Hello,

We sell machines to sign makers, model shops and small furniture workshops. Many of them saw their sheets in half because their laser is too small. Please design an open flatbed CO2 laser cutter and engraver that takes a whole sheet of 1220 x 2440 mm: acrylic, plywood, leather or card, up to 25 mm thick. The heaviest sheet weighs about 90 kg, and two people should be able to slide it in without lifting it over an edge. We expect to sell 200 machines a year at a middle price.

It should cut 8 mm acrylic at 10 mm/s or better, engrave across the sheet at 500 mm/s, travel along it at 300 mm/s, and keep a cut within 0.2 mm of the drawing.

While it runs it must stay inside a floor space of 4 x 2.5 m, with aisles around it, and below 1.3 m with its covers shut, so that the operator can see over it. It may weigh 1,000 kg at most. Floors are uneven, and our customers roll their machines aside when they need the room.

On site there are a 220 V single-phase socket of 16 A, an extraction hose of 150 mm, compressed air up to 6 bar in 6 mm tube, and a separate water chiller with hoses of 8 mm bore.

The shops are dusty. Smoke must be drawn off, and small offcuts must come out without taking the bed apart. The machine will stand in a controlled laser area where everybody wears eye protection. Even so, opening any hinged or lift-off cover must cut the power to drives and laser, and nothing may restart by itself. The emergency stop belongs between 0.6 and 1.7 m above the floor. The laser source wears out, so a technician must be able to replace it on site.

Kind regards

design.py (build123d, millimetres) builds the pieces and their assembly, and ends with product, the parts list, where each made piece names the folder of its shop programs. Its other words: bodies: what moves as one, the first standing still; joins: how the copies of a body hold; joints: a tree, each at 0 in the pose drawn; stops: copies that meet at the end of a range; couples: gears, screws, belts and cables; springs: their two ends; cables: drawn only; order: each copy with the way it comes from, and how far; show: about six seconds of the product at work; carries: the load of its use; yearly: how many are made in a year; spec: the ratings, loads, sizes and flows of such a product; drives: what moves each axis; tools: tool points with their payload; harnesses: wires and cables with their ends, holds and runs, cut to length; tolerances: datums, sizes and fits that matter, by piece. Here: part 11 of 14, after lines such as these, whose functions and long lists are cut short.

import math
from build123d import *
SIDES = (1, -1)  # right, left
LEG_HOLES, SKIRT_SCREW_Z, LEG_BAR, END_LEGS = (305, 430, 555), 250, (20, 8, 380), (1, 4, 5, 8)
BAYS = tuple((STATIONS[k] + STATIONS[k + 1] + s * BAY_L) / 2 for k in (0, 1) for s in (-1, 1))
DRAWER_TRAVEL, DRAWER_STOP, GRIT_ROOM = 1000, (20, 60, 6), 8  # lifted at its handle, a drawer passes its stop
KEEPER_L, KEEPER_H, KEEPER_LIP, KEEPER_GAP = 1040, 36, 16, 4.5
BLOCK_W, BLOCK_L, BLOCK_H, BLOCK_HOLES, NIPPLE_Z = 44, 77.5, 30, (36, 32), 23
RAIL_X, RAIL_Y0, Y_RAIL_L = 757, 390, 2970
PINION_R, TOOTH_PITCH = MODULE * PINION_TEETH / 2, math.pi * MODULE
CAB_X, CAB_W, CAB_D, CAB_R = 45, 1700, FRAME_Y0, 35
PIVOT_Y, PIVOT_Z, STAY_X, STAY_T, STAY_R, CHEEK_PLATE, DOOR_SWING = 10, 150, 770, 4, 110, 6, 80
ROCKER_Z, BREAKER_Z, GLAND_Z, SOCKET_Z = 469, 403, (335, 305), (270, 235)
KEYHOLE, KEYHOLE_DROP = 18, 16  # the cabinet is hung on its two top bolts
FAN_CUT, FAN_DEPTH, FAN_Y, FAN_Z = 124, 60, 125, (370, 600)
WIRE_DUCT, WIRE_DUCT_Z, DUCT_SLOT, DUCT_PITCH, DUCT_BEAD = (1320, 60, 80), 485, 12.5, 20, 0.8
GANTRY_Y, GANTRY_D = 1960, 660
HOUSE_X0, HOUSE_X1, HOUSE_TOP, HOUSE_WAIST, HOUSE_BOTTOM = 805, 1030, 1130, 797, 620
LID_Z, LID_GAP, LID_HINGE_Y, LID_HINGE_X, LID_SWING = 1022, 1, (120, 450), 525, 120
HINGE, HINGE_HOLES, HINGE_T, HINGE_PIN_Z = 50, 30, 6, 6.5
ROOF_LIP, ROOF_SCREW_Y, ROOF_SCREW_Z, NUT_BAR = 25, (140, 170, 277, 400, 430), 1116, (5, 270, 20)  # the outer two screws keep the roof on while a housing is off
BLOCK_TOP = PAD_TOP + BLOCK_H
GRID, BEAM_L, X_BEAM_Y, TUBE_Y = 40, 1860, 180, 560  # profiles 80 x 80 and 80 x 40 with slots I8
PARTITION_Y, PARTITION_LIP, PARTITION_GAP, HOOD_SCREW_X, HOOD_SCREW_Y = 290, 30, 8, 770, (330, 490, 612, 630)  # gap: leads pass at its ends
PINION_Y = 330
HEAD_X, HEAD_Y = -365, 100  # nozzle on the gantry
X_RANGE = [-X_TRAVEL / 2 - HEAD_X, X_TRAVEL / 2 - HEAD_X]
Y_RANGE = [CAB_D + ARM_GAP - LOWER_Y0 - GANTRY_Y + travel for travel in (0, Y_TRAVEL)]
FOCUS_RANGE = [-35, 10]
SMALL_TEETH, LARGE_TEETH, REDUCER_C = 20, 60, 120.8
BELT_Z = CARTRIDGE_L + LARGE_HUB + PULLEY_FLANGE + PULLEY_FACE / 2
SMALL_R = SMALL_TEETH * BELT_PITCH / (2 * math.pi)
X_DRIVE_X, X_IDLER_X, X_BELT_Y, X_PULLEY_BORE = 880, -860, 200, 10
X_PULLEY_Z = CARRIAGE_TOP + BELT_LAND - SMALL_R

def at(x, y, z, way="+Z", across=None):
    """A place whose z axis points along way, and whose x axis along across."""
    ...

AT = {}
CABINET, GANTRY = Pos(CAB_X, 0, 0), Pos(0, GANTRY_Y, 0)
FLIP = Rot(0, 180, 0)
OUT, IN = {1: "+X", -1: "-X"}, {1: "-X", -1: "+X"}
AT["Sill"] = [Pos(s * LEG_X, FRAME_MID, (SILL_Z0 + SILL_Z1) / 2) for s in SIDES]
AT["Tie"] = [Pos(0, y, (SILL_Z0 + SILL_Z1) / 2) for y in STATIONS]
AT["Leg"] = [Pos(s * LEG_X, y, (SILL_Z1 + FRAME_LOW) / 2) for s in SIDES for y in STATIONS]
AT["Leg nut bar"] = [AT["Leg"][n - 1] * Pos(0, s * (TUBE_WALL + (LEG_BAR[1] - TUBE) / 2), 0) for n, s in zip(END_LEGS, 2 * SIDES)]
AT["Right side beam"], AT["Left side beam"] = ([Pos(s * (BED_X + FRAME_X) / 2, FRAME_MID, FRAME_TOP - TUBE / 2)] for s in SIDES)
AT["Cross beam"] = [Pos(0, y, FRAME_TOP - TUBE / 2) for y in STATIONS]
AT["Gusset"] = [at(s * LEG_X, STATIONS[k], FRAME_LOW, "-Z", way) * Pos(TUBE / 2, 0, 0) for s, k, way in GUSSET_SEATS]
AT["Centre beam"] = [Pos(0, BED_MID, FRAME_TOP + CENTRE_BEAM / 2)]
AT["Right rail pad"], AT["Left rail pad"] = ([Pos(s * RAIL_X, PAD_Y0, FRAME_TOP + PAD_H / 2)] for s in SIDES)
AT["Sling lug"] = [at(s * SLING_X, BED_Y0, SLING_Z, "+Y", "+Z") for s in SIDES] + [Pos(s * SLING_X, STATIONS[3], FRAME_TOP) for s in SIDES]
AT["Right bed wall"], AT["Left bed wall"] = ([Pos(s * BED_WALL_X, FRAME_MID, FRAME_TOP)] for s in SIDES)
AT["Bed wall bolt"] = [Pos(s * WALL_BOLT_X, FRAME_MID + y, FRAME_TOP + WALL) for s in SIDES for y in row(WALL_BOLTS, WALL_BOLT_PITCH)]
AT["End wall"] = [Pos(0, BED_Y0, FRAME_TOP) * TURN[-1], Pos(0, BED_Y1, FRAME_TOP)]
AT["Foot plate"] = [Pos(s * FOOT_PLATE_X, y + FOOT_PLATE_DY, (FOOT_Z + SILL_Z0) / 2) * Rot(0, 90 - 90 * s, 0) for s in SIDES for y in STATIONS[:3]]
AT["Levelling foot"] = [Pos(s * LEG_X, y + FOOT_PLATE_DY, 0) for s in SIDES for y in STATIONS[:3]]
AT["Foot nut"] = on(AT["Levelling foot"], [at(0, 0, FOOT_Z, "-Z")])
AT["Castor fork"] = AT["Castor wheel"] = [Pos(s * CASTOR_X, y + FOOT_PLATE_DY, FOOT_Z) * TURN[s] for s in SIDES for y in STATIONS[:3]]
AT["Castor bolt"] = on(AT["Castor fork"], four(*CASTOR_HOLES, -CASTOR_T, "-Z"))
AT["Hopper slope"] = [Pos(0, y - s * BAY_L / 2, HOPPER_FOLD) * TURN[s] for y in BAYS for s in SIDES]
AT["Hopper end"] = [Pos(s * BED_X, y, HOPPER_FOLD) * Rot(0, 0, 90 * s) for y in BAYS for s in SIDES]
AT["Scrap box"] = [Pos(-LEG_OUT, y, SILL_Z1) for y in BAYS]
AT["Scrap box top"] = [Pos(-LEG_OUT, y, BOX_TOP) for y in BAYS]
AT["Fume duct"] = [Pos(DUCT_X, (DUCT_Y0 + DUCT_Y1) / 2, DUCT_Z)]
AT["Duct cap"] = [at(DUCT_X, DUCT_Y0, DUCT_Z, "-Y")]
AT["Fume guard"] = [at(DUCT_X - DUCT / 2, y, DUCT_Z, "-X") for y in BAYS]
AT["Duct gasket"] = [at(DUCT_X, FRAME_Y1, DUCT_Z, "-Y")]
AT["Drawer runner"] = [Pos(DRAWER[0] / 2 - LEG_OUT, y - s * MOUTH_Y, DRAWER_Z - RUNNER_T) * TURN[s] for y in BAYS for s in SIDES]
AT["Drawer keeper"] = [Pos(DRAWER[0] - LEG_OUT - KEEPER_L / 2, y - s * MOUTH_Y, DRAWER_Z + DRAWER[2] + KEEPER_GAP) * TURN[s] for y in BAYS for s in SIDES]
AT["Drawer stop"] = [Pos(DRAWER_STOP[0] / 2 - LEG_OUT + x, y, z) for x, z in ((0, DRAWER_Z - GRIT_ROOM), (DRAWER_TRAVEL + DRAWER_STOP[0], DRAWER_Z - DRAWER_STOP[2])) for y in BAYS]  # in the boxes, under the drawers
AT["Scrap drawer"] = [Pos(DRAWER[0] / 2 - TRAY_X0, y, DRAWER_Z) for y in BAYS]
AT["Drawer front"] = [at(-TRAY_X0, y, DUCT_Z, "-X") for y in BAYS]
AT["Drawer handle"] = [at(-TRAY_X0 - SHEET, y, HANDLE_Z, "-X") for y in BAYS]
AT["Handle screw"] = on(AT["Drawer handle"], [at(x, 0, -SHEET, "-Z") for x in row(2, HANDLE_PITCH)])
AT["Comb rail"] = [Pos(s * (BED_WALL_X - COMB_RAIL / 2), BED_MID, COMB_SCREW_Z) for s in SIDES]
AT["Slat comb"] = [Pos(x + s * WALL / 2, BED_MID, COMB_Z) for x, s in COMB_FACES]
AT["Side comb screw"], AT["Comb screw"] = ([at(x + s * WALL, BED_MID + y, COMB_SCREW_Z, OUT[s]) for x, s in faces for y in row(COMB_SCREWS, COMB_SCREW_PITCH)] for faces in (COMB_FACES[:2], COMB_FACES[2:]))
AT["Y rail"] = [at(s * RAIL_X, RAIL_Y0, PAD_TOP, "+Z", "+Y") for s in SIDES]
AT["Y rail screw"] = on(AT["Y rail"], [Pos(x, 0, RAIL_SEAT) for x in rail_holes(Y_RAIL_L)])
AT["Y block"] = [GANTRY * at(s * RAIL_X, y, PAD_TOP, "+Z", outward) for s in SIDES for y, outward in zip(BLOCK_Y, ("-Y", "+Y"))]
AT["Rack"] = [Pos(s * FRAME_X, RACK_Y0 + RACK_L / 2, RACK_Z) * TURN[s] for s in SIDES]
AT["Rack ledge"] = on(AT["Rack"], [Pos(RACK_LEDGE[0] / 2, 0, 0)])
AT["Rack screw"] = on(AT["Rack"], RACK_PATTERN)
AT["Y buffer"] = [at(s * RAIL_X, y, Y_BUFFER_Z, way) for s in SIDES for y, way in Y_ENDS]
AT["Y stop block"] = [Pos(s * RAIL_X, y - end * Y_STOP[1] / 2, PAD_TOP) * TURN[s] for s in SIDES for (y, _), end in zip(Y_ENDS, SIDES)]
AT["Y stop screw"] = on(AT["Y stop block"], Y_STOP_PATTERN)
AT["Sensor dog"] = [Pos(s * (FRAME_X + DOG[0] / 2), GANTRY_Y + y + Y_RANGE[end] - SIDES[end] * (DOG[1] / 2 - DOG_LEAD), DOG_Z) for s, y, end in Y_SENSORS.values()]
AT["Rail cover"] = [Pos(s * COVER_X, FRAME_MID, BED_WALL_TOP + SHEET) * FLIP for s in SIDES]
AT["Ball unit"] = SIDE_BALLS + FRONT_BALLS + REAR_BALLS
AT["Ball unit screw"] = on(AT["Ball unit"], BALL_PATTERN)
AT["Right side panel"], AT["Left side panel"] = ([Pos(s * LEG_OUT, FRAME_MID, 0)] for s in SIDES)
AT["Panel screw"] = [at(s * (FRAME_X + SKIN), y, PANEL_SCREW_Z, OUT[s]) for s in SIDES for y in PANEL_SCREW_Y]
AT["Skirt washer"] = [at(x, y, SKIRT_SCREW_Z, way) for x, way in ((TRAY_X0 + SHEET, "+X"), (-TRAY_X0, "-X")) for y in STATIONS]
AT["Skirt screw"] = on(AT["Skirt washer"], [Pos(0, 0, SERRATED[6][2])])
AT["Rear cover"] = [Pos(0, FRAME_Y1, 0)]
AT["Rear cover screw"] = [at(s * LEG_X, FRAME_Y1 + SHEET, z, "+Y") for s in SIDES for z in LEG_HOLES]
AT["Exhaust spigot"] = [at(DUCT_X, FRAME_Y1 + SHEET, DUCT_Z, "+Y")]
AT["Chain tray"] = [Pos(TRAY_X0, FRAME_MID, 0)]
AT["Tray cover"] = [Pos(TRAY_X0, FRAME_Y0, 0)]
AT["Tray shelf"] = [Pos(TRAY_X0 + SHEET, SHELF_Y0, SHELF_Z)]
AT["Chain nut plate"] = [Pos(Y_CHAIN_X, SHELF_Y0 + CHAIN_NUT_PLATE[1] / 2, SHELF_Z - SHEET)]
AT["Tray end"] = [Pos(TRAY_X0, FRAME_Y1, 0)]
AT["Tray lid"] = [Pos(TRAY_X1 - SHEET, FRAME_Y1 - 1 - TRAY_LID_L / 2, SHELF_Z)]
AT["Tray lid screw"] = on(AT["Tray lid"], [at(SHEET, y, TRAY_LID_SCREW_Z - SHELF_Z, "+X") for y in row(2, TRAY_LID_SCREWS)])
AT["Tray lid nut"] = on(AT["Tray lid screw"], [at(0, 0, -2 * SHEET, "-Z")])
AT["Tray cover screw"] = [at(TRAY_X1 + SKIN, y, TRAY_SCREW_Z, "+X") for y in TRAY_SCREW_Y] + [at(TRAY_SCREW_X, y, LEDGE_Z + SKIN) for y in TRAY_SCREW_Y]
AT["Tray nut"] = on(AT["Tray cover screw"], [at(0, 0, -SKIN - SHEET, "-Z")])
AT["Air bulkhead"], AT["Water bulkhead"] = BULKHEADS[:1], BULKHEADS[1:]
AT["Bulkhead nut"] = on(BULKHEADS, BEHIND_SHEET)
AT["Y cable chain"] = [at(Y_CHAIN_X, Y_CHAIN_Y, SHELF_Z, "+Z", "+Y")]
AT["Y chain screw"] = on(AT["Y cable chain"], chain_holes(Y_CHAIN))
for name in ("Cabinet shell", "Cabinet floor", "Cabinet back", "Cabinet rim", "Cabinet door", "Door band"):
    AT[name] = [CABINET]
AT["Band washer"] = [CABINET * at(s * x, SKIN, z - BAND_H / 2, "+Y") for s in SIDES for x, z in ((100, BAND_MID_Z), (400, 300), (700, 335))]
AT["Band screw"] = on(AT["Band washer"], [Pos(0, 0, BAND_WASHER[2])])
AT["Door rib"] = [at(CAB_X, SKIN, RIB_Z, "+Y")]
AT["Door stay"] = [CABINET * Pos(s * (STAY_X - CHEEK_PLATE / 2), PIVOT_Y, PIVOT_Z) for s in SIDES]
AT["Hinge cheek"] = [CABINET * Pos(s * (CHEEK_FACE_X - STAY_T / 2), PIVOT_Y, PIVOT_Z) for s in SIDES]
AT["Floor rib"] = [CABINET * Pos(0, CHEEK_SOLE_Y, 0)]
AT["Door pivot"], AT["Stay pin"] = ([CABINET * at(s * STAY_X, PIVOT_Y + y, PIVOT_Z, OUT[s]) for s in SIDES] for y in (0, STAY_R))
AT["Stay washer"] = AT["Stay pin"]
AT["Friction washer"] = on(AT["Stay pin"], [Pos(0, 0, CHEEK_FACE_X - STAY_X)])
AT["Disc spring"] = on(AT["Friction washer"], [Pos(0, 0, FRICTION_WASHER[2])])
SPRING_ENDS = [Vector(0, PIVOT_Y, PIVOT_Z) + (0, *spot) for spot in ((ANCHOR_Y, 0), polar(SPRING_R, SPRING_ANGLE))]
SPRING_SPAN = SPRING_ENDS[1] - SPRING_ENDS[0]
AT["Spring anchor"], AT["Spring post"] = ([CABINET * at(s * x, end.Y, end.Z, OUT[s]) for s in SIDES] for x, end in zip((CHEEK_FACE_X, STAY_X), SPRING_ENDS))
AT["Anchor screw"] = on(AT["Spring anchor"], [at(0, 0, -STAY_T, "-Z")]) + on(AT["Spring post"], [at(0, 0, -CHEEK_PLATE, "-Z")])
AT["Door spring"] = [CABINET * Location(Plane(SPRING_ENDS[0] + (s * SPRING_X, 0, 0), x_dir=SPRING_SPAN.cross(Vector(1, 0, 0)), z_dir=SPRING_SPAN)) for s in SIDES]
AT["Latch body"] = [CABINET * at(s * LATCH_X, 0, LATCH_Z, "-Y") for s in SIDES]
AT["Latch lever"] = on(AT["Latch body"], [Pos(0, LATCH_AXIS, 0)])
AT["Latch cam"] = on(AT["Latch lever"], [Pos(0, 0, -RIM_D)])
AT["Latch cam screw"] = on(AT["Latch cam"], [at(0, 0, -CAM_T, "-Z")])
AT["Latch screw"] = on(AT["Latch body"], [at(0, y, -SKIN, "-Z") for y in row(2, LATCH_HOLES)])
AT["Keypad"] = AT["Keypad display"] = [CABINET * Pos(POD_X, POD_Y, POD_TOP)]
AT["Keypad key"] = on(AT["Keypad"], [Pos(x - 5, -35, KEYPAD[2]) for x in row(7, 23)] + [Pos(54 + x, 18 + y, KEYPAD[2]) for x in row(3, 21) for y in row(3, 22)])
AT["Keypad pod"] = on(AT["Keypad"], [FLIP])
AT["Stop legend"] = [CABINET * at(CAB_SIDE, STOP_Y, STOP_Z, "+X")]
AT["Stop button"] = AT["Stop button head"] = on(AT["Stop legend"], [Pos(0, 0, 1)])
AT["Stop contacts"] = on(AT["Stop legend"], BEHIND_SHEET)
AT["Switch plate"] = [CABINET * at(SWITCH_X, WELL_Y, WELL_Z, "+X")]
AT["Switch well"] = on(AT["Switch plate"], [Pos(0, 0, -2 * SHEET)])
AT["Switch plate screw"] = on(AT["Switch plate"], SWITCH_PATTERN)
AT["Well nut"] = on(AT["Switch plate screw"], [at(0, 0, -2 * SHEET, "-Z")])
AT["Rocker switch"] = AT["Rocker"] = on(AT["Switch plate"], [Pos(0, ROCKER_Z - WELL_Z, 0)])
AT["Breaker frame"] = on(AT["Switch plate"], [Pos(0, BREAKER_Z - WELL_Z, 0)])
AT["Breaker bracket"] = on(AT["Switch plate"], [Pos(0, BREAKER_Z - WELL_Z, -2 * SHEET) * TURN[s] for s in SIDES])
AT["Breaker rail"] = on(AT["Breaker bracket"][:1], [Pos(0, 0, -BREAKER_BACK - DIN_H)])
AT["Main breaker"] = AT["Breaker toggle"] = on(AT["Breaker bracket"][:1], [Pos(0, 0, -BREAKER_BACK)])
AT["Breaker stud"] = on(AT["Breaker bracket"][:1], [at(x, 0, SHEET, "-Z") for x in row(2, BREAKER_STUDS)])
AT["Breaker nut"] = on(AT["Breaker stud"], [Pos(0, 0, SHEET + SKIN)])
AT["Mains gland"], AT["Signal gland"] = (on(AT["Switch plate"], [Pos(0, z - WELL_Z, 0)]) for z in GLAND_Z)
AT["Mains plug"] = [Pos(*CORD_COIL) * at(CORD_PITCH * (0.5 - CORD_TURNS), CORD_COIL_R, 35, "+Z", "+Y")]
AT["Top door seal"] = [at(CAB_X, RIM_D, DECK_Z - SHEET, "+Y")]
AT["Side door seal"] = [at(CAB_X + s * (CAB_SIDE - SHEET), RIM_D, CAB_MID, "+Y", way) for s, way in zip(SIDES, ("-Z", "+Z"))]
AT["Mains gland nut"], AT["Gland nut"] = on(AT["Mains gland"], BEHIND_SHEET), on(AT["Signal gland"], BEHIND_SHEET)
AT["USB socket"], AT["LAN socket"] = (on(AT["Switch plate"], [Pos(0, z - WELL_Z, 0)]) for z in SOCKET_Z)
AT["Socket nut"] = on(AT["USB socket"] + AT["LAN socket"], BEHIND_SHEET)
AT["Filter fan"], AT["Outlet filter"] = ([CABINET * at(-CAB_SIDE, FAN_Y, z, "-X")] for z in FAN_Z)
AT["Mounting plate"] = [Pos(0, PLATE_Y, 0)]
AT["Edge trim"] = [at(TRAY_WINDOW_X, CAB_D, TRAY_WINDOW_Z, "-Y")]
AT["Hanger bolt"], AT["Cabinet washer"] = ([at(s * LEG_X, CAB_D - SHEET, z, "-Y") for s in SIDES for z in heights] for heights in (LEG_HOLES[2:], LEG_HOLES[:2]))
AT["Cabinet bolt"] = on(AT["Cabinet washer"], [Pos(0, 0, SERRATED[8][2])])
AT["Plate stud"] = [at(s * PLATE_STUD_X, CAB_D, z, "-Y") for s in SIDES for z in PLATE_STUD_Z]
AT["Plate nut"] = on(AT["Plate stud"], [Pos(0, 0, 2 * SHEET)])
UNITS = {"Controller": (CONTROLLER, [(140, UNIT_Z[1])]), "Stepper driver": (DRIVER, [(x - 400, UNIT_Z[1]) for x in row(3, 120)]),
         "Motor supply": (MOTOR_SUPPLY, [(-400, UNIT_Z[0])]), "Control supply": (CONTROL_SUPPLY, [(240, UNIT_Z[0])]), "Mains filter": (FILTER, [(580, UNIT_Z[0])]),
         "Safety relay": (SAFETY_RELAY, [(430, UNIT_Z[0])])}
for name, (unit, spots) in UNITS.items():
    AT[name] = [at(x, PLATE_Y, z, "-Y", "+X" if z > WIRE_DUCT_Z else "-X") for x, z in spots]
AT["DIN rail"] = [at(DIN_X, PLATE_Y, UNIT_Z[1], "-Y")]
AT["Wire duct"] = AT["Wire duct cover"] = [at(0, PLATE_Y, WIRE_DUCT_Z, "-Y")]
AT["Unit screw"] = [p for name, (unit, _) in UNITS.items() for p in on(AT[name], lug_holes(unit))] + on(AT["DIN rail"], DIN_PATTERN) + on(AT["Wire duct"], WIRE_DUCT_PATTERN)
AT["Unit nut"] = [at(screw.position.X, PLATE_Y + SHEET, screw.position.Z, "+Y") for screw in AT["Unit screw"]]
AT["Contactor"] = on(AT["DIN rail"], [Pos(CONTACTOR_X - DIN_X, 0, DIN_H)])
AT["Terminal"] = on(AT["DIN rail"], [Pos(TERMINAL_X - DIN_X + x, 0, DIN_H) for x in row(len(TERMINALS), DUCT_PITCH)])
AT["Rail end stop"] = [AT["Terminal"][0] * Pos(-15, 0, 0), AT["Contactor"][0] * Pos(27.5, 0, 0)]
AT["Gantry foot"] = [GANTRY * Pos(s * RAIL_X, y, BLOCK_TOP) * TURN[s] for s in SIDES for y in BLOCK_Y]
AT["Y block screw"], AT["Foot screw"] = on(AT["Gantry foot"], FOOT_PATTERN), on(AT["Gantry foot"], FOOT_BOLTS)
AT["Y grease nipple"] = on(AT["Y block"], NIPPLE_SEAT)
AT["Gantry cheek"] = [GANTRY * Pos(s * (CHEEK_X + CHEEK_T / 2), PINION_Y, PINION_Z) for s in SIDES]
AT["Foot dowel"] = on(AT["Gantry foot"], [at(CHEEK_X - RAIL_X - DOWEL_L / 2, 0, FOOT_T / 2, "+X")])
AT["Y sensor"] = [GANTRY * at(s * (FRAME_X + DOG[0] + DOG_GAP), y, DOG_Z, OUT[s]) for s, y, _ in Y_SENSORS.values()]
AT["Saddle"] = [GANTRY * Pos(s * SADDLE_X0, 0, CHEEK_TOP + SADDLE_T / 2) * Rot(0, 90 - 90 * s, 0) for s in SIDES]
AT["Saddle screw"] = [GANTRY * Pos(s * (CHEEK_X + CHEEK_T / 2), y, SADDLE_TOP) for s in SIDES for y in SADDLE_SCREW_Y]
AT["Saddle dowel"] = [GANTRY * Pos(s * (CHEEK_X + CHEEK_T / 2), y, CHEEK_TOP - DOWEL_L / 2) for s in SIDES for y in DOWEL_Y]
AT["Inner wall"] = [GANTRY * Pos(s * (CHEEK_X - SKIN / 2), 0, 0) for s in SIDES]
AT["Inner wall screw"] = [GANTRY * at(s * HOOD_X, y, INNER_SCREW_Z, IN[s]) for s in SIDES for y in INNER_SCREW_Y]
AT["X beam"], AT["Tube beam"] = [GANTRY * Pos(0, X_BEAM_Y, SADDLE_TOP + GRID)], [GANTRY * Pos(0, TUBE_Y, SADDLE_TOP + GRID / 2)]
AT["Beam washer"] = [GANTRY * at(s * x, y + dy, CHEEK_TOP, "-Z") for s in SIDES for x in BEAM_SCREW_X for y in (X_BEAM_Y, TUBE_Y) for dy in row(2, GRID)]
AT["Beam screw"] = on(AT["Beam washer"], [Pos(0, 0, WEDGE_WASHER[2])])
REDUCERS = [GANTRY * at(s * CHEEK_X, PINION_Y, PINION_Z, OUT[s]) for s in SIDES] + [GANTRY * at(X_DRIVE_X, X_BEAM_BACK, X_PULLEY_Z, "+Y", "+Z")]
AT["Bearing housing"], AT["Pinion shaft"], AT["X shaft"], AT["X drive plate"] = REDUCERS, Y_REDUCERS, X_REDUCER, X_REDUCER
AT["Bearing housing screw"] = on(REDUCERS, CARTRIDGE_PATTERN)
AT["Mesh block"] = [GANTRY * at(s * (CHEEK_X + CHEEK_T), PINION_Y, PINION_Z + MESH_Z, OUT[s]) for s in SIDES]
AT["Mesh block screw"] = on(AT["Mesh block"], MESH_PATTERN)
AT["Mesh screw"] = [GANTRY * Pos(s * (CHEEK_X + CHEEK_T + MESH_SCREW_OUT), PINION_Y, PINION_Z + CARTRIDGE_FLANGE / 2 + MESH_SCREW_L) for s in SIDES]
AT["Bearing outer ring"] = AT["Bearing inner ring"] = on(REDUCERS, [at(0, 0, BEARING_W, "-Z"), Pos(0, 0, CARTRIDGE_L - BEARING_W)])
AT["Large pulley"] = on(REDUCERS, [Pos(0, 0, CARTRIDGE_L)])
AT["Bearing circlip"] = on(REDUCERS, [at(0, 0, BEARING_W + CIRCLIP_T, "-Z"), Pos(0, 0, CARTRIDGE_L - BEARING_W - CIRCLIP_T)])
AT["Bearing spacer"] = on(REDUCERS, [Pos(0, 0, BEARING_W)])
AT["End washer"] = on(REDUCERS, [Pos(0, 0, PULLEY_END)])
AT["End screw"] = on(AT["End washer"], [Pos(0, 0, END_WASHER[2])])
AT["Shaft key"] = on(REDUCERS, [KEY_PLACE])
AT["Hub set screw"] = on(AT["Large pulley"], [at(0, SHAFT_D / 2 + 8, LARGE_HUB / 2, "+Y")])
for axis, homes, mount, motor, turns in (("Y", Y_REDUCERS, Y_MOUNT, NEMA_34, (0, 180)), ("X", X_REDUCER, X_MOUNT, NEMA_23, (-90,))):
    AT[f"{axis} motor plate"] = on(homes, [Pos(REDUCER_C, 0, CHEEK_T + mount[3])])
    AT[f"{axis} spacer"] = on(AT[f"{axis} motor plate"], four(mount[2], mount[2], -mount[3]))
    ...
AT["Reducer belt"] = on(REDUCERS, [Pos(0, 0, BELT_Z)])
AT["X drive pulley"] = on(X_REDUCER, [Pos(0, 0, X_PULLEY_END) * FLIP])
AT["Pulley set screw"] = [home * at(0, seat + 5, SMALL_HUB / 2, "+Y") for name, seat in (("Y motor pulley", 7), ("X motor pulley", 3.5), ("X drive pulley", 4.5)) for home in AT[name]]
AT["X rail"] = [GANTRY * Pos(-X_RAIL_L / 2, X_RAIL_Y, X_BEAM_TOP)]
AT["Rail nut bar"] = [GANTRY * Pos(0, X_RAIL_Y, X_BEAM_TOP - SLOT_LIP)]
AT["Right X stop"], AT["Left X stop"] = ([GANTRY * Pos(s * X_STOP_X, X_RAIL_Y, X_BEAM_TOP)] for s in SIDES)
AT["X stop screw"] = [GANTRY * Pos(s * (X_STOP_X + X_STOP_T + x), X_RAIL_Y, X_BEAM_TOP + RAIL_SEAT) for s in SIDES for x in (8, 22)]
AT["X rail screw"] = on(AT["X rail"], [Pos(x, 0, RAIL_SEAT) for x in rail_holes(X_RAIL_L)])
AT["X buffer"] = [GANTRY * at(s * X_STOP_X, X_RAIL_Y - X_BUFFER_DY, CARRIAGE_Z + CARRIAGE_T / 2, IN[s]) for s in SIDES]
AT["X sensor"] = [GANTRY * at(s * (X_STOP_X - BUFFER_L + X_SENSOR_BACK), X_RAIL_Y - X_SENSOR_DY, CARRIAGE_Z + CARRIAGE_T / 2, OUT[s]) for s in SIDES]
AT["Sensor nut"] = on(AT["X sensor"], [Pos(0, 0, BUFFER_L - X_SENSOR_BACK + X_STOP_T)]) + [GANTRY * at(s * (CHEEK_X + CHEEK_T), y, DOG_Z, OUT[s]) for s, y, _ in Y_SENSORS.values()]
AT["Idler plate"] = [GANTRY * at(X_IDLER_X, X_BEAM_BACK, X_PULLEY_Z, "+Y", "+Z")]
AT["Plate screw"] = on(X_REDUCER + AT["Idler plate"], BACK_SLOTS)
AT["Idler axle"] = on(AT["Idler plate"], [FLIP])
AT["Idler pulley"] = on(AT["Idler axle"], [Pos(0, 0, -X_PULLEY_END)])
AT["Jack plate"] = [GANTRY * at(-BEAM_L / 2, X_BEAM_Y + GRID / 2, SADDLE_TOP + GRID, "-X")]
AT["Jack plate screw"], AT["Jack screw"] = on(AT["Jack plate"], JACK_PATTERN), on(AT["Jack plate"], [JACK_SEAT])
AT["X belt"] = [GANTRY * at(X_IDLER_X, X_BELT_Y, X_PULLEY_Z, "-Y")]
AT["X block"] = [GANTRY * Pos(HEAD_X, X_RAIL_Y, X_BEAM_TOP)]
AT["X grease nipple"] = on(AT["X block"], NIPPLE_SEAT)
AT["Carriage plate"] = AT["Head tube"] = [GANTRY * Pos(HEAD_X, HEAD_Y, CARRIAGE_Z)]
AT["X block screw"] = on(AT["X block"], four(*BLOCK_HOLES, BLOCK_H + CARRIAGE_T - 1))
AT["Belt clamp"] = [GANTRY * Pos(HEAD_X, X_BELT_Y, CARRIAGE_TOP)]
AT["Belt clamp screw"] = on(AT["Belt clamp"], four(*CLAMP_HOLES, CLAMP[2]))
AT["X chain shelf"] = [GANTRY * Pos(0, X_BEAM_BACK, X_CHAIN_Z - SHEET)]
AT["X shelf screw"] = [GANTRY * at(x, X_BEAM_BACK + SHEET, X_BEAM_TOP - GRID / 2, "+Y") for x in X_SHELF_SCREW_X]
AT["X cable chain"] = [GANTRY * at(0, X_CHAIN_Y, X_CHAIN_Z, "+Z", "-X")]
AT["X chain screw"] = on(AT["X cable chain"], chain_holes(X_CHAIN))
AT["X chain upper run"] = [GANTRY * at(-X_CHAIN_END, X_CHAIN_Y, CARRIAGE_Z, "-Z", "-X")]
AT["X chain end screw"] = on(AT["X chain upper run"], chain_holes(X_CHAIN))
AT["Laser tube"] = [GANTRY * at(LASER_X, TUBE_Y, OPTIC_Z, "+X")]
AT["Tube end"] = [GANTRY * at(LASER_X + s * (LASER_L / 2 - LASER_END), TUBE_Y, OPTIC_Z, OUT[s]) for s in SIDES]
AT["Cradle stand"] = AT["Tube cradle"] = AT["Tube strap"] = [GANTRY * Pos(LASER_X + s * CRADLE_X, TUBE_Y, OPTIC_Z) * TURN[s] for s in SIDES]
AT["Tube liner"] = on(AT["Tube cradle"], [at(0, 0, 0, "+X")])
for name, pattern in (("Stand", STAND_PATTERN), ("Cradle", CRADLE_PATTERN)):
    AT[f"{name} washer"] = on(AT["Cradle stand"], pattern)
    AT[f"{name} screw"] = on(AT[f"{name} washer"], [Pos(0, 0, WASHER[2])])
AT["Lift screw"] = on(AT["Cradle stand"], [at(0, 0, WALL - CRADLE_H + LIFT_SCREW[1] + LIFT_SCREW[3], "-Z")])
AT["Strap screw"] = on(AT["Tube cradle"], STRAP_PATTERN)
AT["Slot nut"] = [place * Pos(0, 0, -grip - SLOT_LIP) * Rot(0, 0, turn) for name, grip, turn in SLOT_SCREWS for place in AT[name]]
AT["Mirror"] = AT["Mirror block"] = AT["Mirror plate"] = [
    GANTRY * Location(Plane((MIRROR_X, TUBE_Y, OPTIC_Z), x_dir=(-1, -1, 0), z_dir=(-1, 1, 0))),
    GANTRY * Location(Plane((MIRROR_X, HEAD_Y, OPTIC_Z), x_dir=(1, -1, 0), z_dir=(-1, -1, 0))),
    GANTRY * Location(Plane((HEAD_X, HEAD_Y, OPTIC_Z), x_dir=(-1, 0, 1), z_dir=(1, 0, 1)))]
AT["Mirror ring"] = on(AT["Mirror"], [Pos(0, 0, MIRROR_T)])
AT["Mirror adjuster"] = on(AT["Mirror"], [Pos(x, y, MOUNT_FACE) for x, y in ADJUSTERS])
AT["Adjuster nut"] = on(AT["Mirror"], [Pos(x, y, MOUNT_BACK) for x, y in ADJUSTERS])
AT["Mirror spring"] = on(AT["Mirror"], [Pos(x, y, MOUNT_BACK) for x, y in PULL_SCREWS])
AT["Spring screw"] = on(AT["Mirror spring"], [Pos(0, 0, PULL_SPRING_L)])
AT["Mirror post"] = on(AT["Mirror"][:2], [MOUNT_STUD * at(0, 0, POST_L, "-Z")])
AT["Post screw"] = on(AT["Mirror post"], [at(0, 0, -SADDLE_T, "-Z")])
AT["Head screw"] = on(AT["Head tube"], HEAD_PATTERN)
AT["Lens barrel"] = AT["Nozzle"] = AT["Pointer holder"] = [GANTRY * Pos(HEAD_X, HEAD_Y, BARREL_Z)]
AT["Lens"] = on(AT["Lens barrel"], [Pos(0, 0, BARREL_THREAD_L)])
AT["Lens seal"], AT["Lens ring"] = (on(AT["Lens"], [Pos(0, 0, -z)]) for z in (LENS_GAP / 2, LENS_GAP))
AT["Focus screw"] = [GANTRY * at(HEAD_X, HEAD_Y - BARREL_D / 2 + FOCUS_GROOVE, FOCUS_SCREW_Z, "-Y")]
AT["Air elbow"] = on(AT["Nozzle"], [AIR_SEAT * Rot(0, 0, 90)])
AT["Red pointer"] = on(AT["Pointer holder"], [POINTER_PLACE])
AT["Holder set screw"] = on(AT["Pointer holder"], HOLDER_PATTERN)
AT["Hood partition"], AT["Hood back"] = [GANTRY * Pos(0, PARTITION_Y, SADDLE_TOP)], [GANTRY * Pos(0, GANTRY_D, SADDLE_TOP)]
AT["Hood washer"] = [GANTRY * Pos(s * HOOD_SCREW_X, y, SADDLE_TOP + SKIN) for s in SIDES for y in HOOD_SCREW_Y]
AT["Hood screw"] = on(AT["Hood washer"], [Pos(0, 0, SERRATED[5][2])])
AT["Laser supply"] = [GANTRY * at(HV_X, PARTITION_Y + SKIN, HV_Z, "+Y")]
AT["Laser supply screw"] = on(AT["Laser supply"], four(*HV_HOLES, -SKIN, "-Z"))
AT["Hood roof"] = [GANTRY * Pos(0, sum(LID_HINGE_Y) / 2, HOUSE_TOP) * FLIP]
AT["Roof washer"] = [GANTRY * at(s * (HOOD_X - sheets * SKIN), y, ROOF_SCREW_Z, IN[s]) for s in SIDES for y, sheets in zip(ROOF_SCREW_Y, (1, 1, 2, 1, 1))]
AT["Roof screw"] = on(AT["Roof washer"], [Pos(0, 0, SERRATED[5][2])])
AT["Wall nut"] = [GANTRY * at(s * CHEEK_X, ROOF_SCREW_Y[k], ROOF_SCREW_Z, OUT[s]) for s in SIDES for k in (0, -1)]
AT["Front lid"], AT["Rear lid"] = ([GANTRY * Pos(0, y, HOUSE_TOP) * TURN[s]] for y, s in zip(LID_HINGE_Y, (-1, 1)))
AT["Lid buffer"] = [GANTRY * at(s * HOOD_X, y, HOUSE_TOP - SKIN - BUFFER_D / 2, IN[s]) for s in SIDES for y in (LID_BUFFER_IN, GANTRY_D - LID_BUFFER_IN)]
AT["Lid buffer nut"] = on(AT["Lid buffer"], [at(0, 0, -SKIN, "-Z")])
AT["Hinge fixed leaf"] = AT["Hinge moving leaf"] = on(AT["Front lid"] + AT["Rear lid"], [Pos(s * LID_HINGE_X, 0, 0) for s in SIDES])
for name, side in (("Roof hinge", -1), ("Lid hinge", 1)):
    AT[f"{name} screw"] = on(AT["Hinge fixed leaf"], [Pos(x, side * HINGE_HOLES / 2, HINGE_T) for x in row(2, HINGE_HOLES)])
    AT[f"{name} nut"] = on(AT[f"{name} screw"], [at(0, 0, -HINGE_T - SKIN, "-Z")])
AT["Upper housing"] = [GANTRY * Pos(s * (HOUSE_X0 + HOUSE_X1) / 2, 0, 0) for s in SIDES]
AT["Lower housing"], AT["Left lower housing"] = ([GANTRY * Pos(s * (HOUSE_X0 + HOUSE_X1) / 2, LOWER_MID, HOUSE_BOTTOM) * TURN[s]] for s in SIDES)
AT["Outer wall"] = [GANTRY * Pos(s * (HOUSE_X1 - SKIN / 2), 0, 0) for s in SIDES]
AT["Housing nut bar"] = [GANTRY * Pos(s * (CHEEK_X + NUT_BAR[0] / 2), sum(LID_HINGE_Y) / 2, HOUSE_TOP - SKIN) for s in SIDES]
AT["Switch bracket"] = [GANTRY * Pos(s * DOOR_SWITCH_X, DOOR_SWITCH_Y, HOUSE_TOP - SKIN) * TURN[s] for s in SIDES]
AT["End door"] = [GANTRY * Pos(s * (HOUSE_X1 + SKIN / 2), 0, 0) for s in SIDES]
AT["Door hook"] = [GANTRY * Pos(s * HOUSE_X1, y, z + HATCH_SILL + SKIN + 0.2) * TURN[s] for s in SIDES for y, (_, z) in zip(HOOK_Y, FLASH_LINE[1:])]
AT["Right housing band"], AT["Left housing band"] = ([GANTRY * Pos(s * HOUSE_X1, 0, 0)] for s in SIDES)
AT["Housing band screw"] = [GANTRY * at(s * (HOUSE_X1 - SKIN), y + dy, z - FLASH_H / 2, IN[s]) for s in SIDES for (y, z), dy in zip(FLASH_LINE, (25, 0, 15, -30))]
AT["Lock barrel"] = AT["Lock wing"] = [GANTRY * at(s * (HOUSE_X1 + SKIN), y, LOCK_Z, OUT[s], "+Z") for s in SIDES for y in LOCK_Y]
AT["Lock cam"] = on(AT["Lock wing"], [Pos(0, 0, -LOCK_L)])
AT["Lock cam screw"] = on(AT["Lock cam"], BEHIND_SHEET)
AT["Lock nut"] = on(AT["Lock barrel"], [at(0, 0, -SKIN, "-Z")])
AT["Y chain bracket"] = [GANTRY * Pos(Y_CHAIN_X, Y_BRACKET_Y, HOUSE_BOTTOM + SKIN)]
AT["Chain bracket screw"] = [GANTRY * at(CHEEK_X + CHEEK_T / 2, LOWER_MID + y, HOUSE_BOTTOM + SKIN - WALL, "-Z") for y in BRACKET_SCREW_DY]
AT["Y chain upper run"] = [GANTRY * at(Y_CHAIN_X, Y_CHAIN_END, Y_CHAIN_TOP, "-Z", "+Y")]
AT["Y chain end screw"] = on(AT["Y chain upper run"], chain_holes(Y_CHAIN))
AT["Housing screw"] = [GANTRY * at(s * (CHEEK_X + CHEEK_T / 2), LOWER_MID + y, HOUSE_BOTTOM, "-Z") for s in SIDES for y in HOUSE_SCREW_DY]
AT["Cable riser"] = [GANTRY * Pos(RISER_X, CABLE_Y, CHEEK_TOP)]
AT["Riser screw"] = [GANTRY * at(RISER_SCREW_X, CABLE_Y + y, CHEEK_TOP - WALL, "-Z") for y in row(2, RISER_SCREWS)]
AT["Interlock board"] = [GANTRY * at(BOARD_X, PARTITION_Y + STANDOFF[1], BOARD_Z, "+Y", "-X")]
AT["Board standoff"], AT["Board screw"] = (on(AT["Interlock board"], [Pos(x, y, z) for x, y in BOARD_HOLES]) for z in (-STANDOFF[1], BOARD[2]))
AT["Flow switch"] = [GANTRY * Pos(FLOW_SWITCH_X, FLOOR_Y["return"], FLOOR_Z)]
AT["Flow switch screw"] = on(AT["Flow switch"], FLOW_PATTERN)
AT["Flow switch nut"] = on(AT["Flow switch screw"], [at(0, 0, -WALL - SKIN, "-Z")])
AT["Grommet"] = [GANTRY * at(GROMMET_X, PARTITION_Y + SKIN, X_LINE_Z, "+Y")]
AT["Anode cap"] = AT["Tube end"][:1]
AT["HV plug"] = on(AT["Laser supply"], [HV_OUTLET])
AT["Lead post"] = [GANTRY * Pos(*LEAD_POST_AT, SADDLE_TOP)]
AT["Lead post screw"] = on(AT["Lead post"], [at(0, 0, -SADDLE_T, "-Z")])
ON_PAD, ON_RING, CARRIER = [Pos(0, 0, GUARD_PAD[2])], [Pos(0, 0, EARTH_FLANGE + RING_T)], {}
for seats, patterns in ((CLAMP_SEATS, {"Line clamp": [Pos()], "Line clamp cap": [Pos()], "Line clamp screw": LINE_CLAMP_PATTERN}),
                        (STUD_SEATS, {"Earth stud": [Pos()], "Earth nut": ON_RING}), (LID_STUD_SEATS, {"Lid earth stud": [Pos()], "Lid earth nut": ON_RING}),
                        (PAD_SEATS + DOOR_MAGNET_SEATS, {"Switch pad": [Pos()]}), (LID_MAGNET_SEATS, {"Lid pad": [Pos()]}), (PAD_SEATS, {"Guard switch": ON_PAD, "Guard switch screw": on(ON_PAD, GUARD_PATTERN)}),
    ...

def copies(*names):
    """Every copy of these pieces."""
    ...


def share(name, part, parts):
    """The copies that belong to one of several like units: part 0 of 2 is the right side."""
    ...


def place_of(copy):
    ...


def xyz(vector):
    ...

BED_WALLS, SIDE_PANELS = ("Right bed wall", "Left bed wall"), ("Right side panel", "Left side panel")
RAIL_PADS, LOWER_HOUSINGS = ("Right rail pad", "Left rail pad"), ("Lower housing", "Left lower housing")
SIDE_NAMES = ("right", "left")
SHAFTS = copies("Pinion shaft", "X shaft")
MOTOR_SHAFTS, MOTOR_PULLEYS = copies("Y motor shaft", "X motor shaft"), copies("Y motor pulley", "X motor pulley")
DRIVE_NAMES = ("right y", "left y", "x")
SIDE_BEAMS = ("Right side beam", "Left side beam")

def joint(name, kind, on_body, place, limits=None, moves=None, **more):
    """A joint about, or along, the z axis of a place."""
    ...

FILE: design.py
JOINTS = [
    joint("y axis", "slide", "frame", GANTRY * at(RAIL_X, PINION_Y, BLOCK_TOP, "+Y"), Y_RANGE, "gantry"),
    joint("x axis", "slide", "gantry", GANTRY * at(HEAD_X, X_BELT_Y, X_PULLEY_Z + SMALL_R, "+X"), X_RANGE, "carriage"),
    joint("focus", "slide", "carriage", AT["Lens barrel"][0], FOCUS_RANGE, "barrel", holds_by=["Focus screw-1", "Lens barrel-1"]),
    joint("mains plug", "ball", "frame", AT["Mains plug"][0], slack=True),  # it dangles on its cord
    joint("idler", "hinge", "gantry", GANTRY * at(X_IDLER_X, X_BELT_Y, X_PULLEY_Z, "+Y")),
    joint("cabinet door", "hinge", "frame", at(CAB_X, PIVOT_Y, PIVOT_Z, "+X"), [0, DOOR_SWING], holds_by=["Friction washer-1", "Hinge cheek-1"], after={"right latch": 90, "left latch": -90}),
    joint("stop button", "slide", "frame", AT["Stop button"][0] * FLIP, [0, 5], holds_by=["Stop button head-1", "Stop button-1"]),
    *[joint(f"drawer {n}", "slide", "frame", place, [0, DRAWER_TRAVEL]) for n, place in enumerate(AT["Drawer front"], 1)],
]
for k, name in enumerate(DRIVE_NAMES):
    JOINTS += [joint(f"{name} shaft", "hinge", "gantry", REDUCERS[k]), joint(f"{name} rotor", "hinge", "gantry", REDUCERS[k] * Pos(REDUCER_C, 0, BELT_Z))]
for k, (s, side, lid_name) in enumerate(zip(SIDES, SIDE_NAMES, ("front lid", "rear lid"))):
    locks = [2 * k + 1, 2 * k + 2]
    JOINTS += [joint(lid_name, "hinge", "gantry", GANTRY * at(0, LID_HINGE_Y[k], HOUSE_TOP + HINGE_PIN_Z, IN[s]), [0, LID_SWING], holds_by=[f"Hinge {leaf} leaf-{2 * k + 1}" for leaf in ("fixed", "moving")]),
               joint(f"{side} latch", "hinge", "cabinet door", AT["Latch lever"][k], sorted([0, 90 * s]), holds_by=[f"Latch body-{k + 1}", f"Latch lever-{k + 1}"]),
               joint(f"{side} end door", "slide", "gantry", AT["Lock barrel"][2 * k] * Rot(0, 45, 0), [0, 12], lifts_off=True, after={f"lock {n}": 90 for n in locks})]  # tilted out and lifted off its hooks
    JOINTS += [joint(f"lock {n}", "hinge", f"{side} end door", AT["Lock cam"][n - 1], [0, 90], holds_by=[f"Lock barrel-{n}", f"Lock wing-{n}"]) for n in locks]

COUPLES = [{"follows": f"{name} rotor", "drive": f"{name} shaft", "between": [MOTOR_PULLEYS[k], f"Large pulley-{k + 1}"], "belt": f"Reducer belt-{k + 1}"} for k, name in enumerate(DRIVE_NAMES)]
COUPLES = [{"follows": f"{side} y shaft", "drive": "y axis", "ratio": -s * math.degrees(1 / PINION_R), "between": [SHAFTS[k], f"Rack-{k + 1}"]} for k, (s, side) in enumerate(zip(SIDES, SIDE_NAMES))] + [
    {"follows": "x shaft", "drive": "x axis", "ratio": math.degrees(1 / SMALL_R), "between": ["X drive pulley-1", "Carriage plate-1"], "belt": "X belt-1"},
    {"follows": "idler", "drive": "x shaft", "between": ["Idler pulley-1", "X drive pulley-1"], "belt": "X belt-1"}] + COUPLES


# ================================================================ Order of assembly
def listed(what):
    return [what] if what[0] == "@" else copies(what) if isinstance(what, str) else what


def put(what, way=None, travel=300, **more):
    """One step: a piece's copies, a list of copies or a "@group", brought from that side."""
    return [{"put": listed(what), **({"from": xyz(at(0, 0, 0, way).z_axis.direction), "travel": travel} if way else {}), **more}]


def fit(what, travel=40, **more):
    """Steps that bring each copy in along its own z axis; from behind if travel is negative."""
    ways = {}
    for copy in listed(what):
        ways.setdefault(tuple(xyz(place_of(copy).z_axis.direction * math.copysign(1, travel))), []).append(copy)
    return [{"put": batch, "from": list(way), "travel": abs(travel), **more} for way, batch in ways.items()]


def unit(name, steps, way=None, travel=300, **more):
    """Built aside, then brought in."""
    return [{"group": name, "steps": steps}] + put("@" + name, way, travel, **more)


def singly(name, travel=40):
    return [step for copy in copies(name) for step in fit([copy], travel)]


def fittings(*carriers):
    """Studs, switches, magnets, tie mounts, hose ends and the seats of line clamps go on these copies."""
    names = ("Earth stud", "Lid earth stud", "Lid earth nut", "Switch pad", "Lid pad", "Guard switch", "Guard switch screw", "Guard magnet", "Magnet screw", "Tie mount", "Hose end", "Hose clip", "Line clamp")
    return [step for name in names for own in [[c for c in copies(name) if CARRIER[c] in carriers]] if own for step in fit(own, 25)]


def through_side(copy, s, moves, middle=None, **more):
    """In through the cabinet's opening for the switch plate or the fan. moves: those that free it."""
    height = FAN_Z[0] if s < 0 else 476 if place_of(copy).position.Z > BREAKER_Z else 298  # over or under the breaker's brackets
    rest = Vector(0, FAN_Y, height) - sum(map(Vector, moves), middle or place_of(copy).position + (0, 0, 30))
    return put([copy], path=[*map(xyz, moves), xyz((0, rest.Y, 0)), xyz((0, 0, rest.Z)), [200 * s, 0, 0]], **more)


def rail_screws(screw, riders, shift):
    """The blocks are pushed along for the screws that lie under them."""
    hidden = [c for c in copies(screw) if any((place_of(c).position - p.position).length < BLOCK_L / 2 + 18 for p in AT[riders[0]])]
    return fit([c for c in copies(screw) if c not in hidden], 100) + fit(hidden, 100, aside=dict.fromkeys(copies(*riders), shift))


def reducer(k, axis, n):
    """Reducer k on its plate; its motor is copy n of that axis."""
    own, motor = lambda name: share(name, k, 3), lambda name: share(f"{axis} {name}", n, len(AT[f"{axis} motor"]))
    name, way = DRIVE_NAMES[k], ("+X", "-X", "+Y")[k]
    first, second = (list(rings) for rings in zip(own("Bearing outer ring"), own("Bearing inner ring")))
    spindle = put(own("Bearing housing")) + fit(own("Bearing circlip")) + fit(first) + fit([SHAFTS[k]], -90) + fit(own("Bearing spacer"), 70) + fit(second, 50) + fit(own("Shaft key"))
    drive = put(motor("motor") + motor("motor shaft")) + fit(motor("motor pulley")) + fit([f"Pulley set screw-{k + 1}"]) + fit(motor("motor plate"), -60) + fit(motor("motor screw"), 100)
    return (unit(f"{name} spindle", spindle, way, 80) + fit(own("Bearing housing screw")) + fit(own("Large pulley")) + fit(own("End washer")) + fit(own("End screw")) + fit(own("Hub set screw"))
            + fit(motor("spacer")) + unit(f"{name} drive", drive, way, 80) + fit(motor("plate washer")) + fit(motor("spacer screw"), 120) + put(own("Reducer belt"), in_place="wound"))


def mirror_mount(k):
    own = lambda name: share(name, k, 3)
    return (fit(own("Mirror plate")) + fit(own("Mirror")) + fit(own("Mirror ring")) + fit(own("Adjuster nut")) + fit(own("Mirror adjuster")) + fit(own("Mirror spring")) + fit(own("Spring screw")))


def slot_nuts(beam):
    """They slide in from the nearer end, the innermost first."""
    near = sorted((c for c in copies("Slot nut") if abs(place_of(c).position.Y - AT[beam][0].position.Y) < GRID), key=lambda c: abs(place_of(c).position.X))
    return [step for c in near for x in [place_of(c).position.X] for step in put([c], OUT[math.copysign(1, x)], round(BEAM_L / 2 - abs(x)) + 20)]


LEG_STEPS = [step for bar, n in zip(copies("Leg nut bar"), END_LEGS) for step in unit(f"leg {n}", put([f"Leg-{n}"]) + put([bar], "+Z", 400), "+Z")]
LEG_STEPS += put([leg for n, leg in enumerate(copies("Leg"), 1) if n not in END_LEGS], "+Z")
FRAME_STEPS = (put(["Sill-1"]) + put("Tie", "-X") + put(["Sill-2"], "-X") + put("Foot plate", "-Z", 40) + LEG_STEPS + put("Fume duct", "+Z") + fit("Duct cap") + put("Scrap box", "+Z") + fit("Fume guard")
               + put("Drawer runner", "+Z") + put(share("Drawer stop", 0, 2), "+Z") + put("Drawer keeper", "+Z")
               + put("Scrap box top", "+Z") + put("Gusset", "+Z") + put(copies(*SIDE_BEAMS), "+Z") + put("Cross beam", "+Z") + put(copies("Hopper slope")[::2], "+Z", 400) + put(copies("Hopper slope")[1::2], "+Z", 400) + put("Hopper end", "+Z", 400) + put(copies(*RAIL_PADS), "+Z")
               + put("Sensor dog", "+Z") + put("Rack ledge", "+Z") + put("End wall", "+Z") + put("Centre beam", "+Z") + fit("Sling lug")
               + put(copies(*BED_WALLS), "+Z") + [step for k, s in enumerate(SIDES) for step in put(share("Bed wall bolt", k, 2), path=[[0, 0, 35], [150 * s, 0, 0]])]
               + put("Foot nut", "-Z", 30) + put("Levelling foot", "-Z", 60) + put(copies("Castor fork", "Castor wheel"), "-Z", 30)
               + [step for s in SIDES for step in put([c for k, c in enumerate(copies("Castor bolt")) if s * (place_of(c).position - AT["Castor fork"][k // 4].position).Y > 0], path=[[0, 0, -20], [0, 100 * s, 0]])])
GUIDE_STEPS = []
for k, s in enumerate(SIDES):
    guide = put([f"Y rail-{k + 1}"] + share("Y block", k, 2)) + fit(share("Y grease nipple", k, 2)) + fit(share("Gantry foot", k, 2)) + fit(share("Y block screw", k, 2))
    GUIDE_STEPS += unit(f"{SIDE_NAMES[k]} guide", guide, OUT[s], 100) + put([f"Rack-{k + 1}"], OUT[s], 60) + put(share("Y stop block", k, 2), OUT[s], 60)
GUIDE_STEPS += rail_screws("Y rail screw", ("Y block", "Y grease nipple", "Gantry foot", "Y block screw"), [0, 130, 0]) + fit("Rack screw") + fit("Y stop screw", 80) + fit("Y buffer", 25)
COVER_STEPS = (put("Comb rail", "+Z", 100) + put("Slat comb", "+Z", 100) + fit(copies("Comb screw", "Side comb screw")) + put("Rail cover", "+Z", 100) + put("Right side panel", "+X") + put("Left side panel", "-X") + fit("Panel screw")
               + unit("tray", put("Chain tray") + fit("Tray nut", 10) + unit("shelf", put("Tray shelf") + put("Chain nut plate", "-Z"), "+Y", 1500) + put("Tray end", "+Y")
                      + fit(copies("Air bulkhead", "Water bulkhead")) + fit("Bulkhead nut") + fittings(*copies("Water bulkhead")), "+X") + fit("Skirt washer") + fit("Skirt screw")
               + put(copies("Y cable chain", "Y chain upper run"), path=[[0, 0, 15], [300, 0, 0]]) + fit("Y chain screw", 20) + fittings("Chain tray-1", "Tray shelf-1")
               + unit("rear", put("Rear cover") + fit("Exhaust spigot") + fit("Duct gasket"), "+Y", 700) + fit("Rear cover screw"))
for k in range(len(BAYS)):
    own = lambda name: share(name, k, len(BAYS))
    drawer = put(own("Scrap drawer")) + put([f"Drawer stop-{k + 1 + len(BAYS)}"], "-Z") + fit(own("Drawer front")) + fit(own("Drawer handle")) + fit(own("Handle screw"))
    COVER_STEPS += unit(f"drawer {k + 1}", drawer, path=[[10 - DRAWER_TRAVEL, 0, 0], [0, 0, KEEPER_GAP - 0.25], [-300, 0, 0]])

CABINET_STEPS = (
    fit("Hanger bolt")  # left loose until the cabinet hangs on them
    + unit("cabinet", put("Cabinet shell") + put("Keypad pod", "+Z") + unit("well", put("Switch well") + fit("Well nut") + fit("Breaker stud", -20), "-X") + put("Cabinet floor", "-Z") + put("Cabinet back", "+Y") + put("Hinge cheek", "-Y") + put("Floor rib", "-Y") + put("Cabinet rim", "-Y")
         + fittings("Cabinet shell-1", "Cabinet floor-1", "Cabinet back-1") + fit("Plate stud", -30) + fit("Edge trim"), path=[[0, 0, KEYHOLE_DROP], [0, -300, 0]]) + fit("Cabinet washer", 300) + fit("Cabinet bolt", 300)
    + unit("breaker", put("Breaker rail") + fit("Breaker bracket", -90), path=[[-150, 0, 0], [0, -300, 0]]) + fit("Breaker nut")
    + unit("electrics", put("Mounting plate") + fit("Unit nut") + fit(copies(*UNITS, "DIN rail", "Wire duct")) + fit("Unit screw", 100) + fit("Contactor") + singly("Terminal") + fit("Rail end stop") + fittings("Mounting plate-1"), "-Y") + fit("Plate nut", 300)
    + fit(copies("Keypad", "Keypad display", "Keypad key")) + fit("Stop legend") + fit(copies("Stop button", "Stop button head")) + fit("Stop contacts") + fit("Ball unit") + fit("Ball unit screw"))
CLOSING_STEPS = (  # each earth wire's ring goes on its stud before the nut
    fit("Line clamp cap", 20) + fit("Line clamp screw", 50) + [step for n in (1, 2, 4, 5) for step in fit([f"Earth nut-{n}"])] + fit("Wire duct cover", 200) + put("Tray cover", "+X") + fit("Tray cover screw")
    + unit("tray lid", put("Tray lid") + fit("Tray lid nut", 10), path=[[0, 0, 115], [0, 300, 0]]) + fit("Tray lid screw")
    + [step for seal in copies("Top door seal", "Side door seal") for step in put([seal], path=[xyz(place_of(seal).y_axis.direction * 12), [0, -100, 0]])]
    + unit("door", put("Cabinet door") + fit("Door rib") + put("Door stay", "+Y") + fit("Stay washer", 10) + fittings("Cabinet door-1") + put("Door band", "-Y") + fit("Band washer") + fit("Band screw") + fit(copies("Latch body", "Latch lever")) + fit("Latch screw"), "-Y"))
for n, s in enumerate(SIDES, 1):
    outward, inward, rearward = (15 * s, 0, 0), (-20 * s, 0, 0), (0, 20, 0)
    for copy, free in ((f"Door pivot-{n}", outward), (f"Friction washer-{n}", outward), (f"Disc spring-{n}", outward), (f"Stay pin-{n}", outward),
                       (f"Latch cam-{n}", rearward), (f"Latch cam screw-{n}", rearward), (f"Spring post-{n}", outward), (f"Anchor screw-{n + 2}", inward)):
        CLOSING_STEPS += through_side(copy, s, [free])
    raised = SPRING_SPAN.rotate(Axis.X, tilt := 55 + 10 * s)
    CLOSING_STEPS += through_side(f"Door spring-{n}", s, [raised.normalized() * 4, (8 * s, 0, 0)], SPRING_ENDS[1] - raised / 2, turn={"at": xyz(SPRING_ENDS[1]), "axis": [1, 0, 0], "angle": tilt})
    CLOSING_STEPS += through_side(f"Spring anchor-{n}", s, [(0, -4, 0), (30 * s, 0, 0), (0, 0, 28), (-20 * s, 0, 0)]) + through_side(f"Anchor screw-{n}", s, [inward])
CLOSING_STEPS += (
    put(["Earth nut-3"], path=[[0, FAN_Y, 0], [0, 0, 150], [300, 0, 0]]) + fit(copies("Main breaker", "Breaker toggle"), 120)
    + unit("switches", put("Switch plate") + fittings("Switch plate-1") + fit(["Earth nut-6"]) + fit(copies("Rocker switch", "Rocker")) + fit(copies("Breaker frame", "Mains gland", "Signal gland", "USB socket", "LAN socket"))
           + fit(copies("Mains gland nut", "Gland nut", "Socket nut")), "+X", 120)
    + fit("Switch plate screw") + put("Mains plug", "+X") + fit(copies("Filter fan", "Outlet filter"), 80))
GANTRY_STEPS = []
for k, s in enumerate(SIDES):
    own = lambda name: share(name, k, 2)
    GANTRY_STEPS += put(own("Gantry cheek"), OUT[s]) + fit(own("Foot dowel")) + fit(own("Foot screw")) + fit(own("Mesh block")) + fit(own("Mesh block screw")) + reducer(k, "Y", k) + fit(own("Mesh screw"))
    GANTRY_STEPS += unit(f"{SIDE_NAMES[k]} wall", put(own("Inner wall")) + fit(own("Wall nut")), "+Z") + fit(own("Inner wall screw")) + put(own("Saddle"), OUT[s])
GANTRY_STEPS += (
    fit("Saddle dowel") + fit("Saddle screw") + put("Cable riser", "+X") + fit("Riser screw", 20) + fit("Y sensor", 60)
    + unit("x beam", put("X beam") + slot_nuts("X beam") + put("Rail nut bar", "+X", BEAM_L), "+X", BEAM_L + 100) + unit("tube beam", put("Tube beam") + slot_nuts("Tube beam"), "+X", BEAM_L + 100) + fit("Beam washer", 30) + fit("Beam screw", 32)
    + put(copies("X rail", "X block"), "+Z") + rail_screws("X rail screw", ["X block"], [120, 0, 0]) + fit("X grease nipple")
    + put(copies("Right X stop", "Left X stop"), "+Z") + fit("X stop screw") + fit("X buffer") + fit("X sensor", -60) + fit("Sensor nut", 30)
    + fit(copies("X drive plate", "Idler plate")) + fit("Plate screw") + reducer(2, "X", 0) + fit("X drive pulley") + fit(["Pulley set screw-4"]) + fit("Idler pulley") + fit("Idler axle", 60)
    + fit("Jack plate") + fit("Jack plate screw") + fit("Jack screw", 60)
    + put("X chain shelf", "+Z") + fit("X shelf screw") + put(copies("X cable chain", "X chain upper run"), "+Z") + fit("X chain screw", 10)
    + unit("head", put("Carriage plate") + put(["Mirror block-3"], "+Z") + put("Head tube", "-Z")
           + [step for screw, s in zip(copies("Head screw"), SIDES) for step in put([screw], path=[[0, 0, -24], [0, -40 * s, 0]])] + mirror_mount(2)
           + unit("barrel", put("Lens barrel") + fit("Lens", -30) + fit("Lens seal", -30) + fit("Lens ring", -30) + fit("Pointer holder", -30) + fit("Nozzle", -30) + fit("Air elbow") + fit("Red pointer") + fit("Holder set screw"), "-Z", 100)
           + fit("Focus screw"), path=[[0, 0, 5], [0, -250, 0]])
    + fit("X block screw") + put("X chain end screw", path=[[0, 0, -35], [0, 100, 0], [0, 0, 250]]) + put("X belt", in_place="threaded") + fit("Belt clamp", 10) + fit("Belt clamp screw")
    + unit("partition", put("Hood partition") + fit("Board standoff", -20) + fittings("Hood partition-1") + fit("Grommet") + fit("Laser supply") + fit("Laser supply screw") + fit("Interlock board") + fit("Board screw")
           + fit("Flow switch") + fit("Flow switch screw") + fit("Flow switch nut"), "+Z", 400) + put("Hood back", "+Y") + fit("Hood washer") + fit("Hood screw")
    + put("Cradle stand", "+Z") + fit("Stand washer") + fit("Stand screw"))
for k in range(2):
    GANTRY_STEPS += unit(f"cradle {k + 1}", put(share("Tube cradle", k, 2)) + fit(share("Lift screw", k, 2)), "+Z")
GANTRY_STEPS += (fit("Cradle washer") + fit("Cradle screw") + unit("tube", put(copies("Laser tube", "Tube end", "Anode cap")) + put("Tube liner", in_place="wound"), path=[[0, 0, 20], [2 * HOUSE_X1, 0, 0]])
                 + put("Tube strap", "+Z") + fit("Strap screw") + fit("HV plug") + fit("Lead post") + fit("Lead post screw", 32))
for k in range(2):
    GANTRY_STEPS += unit(f"mirror {k + 1}", put([f"Mirror block-{k + 1}"]) + mirror_mount(k) + put([f"Mirror post-{k + 1}"], "-Z"), "+Z")
GANTRY_STEPS += fit("Post screw") + fittings(*copies("Saddle", "Inner wall", "Tube beam", "X chain shelf", "Carriage plate", "Cable riser", "Flow switch", "Laser tube")) + fit("Lid buffer") + fit("Lid buffer nut")
GANTRY_STEPS += unit("chain end", put("Y chain bracket") + fittings("Y chain bracket-1"), "+X") + fit("Chain bracket screw", 20) + put("Y chain end screw", path=[[0, 0, -70], [300, 0, 0]])
HOOD_STEPS = unit("roof", put("Hood roof") + fittings("Hood roof-1") + fit(["Earth nut-7", "Earth nut-8"]) + fit("Roof hinge nut") + fit(copies("Hinge fixed leaf", "Hinge moving leaf")) + fit("Roof hinge screw"), "+Z")
for k, (s, band) in enumerate(zip(SIDES, ("Right housing band", "Left housing band"))):
    own = lambda name: share(name, k, 2)
    shell = put(own("Upper housing")) + put(own("Switch bracket"), OUT[s]) + put(LOWER_HOUSINGS[k], "-Z") + put(own("Outer wall"), OUT[s]) + put(own("Housing nut bar"), IN[s])
    shell += fittings(*own("Outer wall"), *own("Switch bracket")) + fit([f"Earth nut-{k + 9}"]) + put(band, OUT[s]) + fit(own("Housing band screw"))
    door = unit(f"{SIDE_NAMES[k]} end door", put(own("End door")) + put(own("Door hook"), IN[s]) + fittings(*own("End door")) + fit([f"Earth nut-{k + 11}"]), path=[[60 * s, 0, 60]])
    door += fit(own("Lock barrel") + own("Lock wing")) + fit(own("Lock nut")) + fit(own("Lock cam"), -40) + fit(own("Lock cam screw"))
    HOOD_STEPS += unit(f"{SIDE_NAMES[k]} housing", shell + door, OUT[s]) + put(own("Housing screw"), path=[[0, 0, -20], [300 * s, 0, 0]])
    HOOD_STEPS += [step for copy, y in zip(own("Roof washer") + own("Roof screw"), 2 * ROOF_SCREW_Y) for step in put([copy], path=[[-40 * s, 0, 0], [0, 0, -30], [0, math.copysign(400, y - PARTITION_Y), 0]])]
for k, (name, way) in enumerate((("Front lid", "-Y"), ("Rear lid", "+Y"))):
    HOOD_STEPS += unit(name.lower(), put(name) + fit(share("Lid hinge nut", k, 2)) + fittings(f"{name}-1"), way) + fit(share("Lid hinge screw", k, 2))


STANDS_OUT = {"ferrule": 5, "ring": 11, "flag": 4, "pluggable": 10, "JST": 5.5, "M8": 30, "RJ45": 22, "USB-A": 24, "USB-B": 24}
WIRE_BEND, LEAD_BEND, DATA_BEND, CABLE_BEND, STRAIGHT_OUT = 12, 24, 36, 52, 14  # radii in which the fitter leads them
DUCT_LINE_Z, DUCT_MOUTH_X = WIRE_DUCT_Z - 10, WIRE_DUCT[0] / 2
ALONG_X, ALONG_Y, ALONG_Z = (1, 0, 0), (0, 1, 0), (0, 0, 1)
COLOURS = ("brown", "white", "blue", "black", "grey", "pink", "violet", "red", "green", "yellow", "orange")
M8_CONTACT = (1, 4)  # the poles of a closing contact, IEC 60947-5-2
HARNESSES = []


def to(x=None, y=None, z=None, g=None):
    """A corner of a run: what isn't given stays as it was. g is y on the gantry."""
    return x, y if g is None else GANTRY_Y + g, z
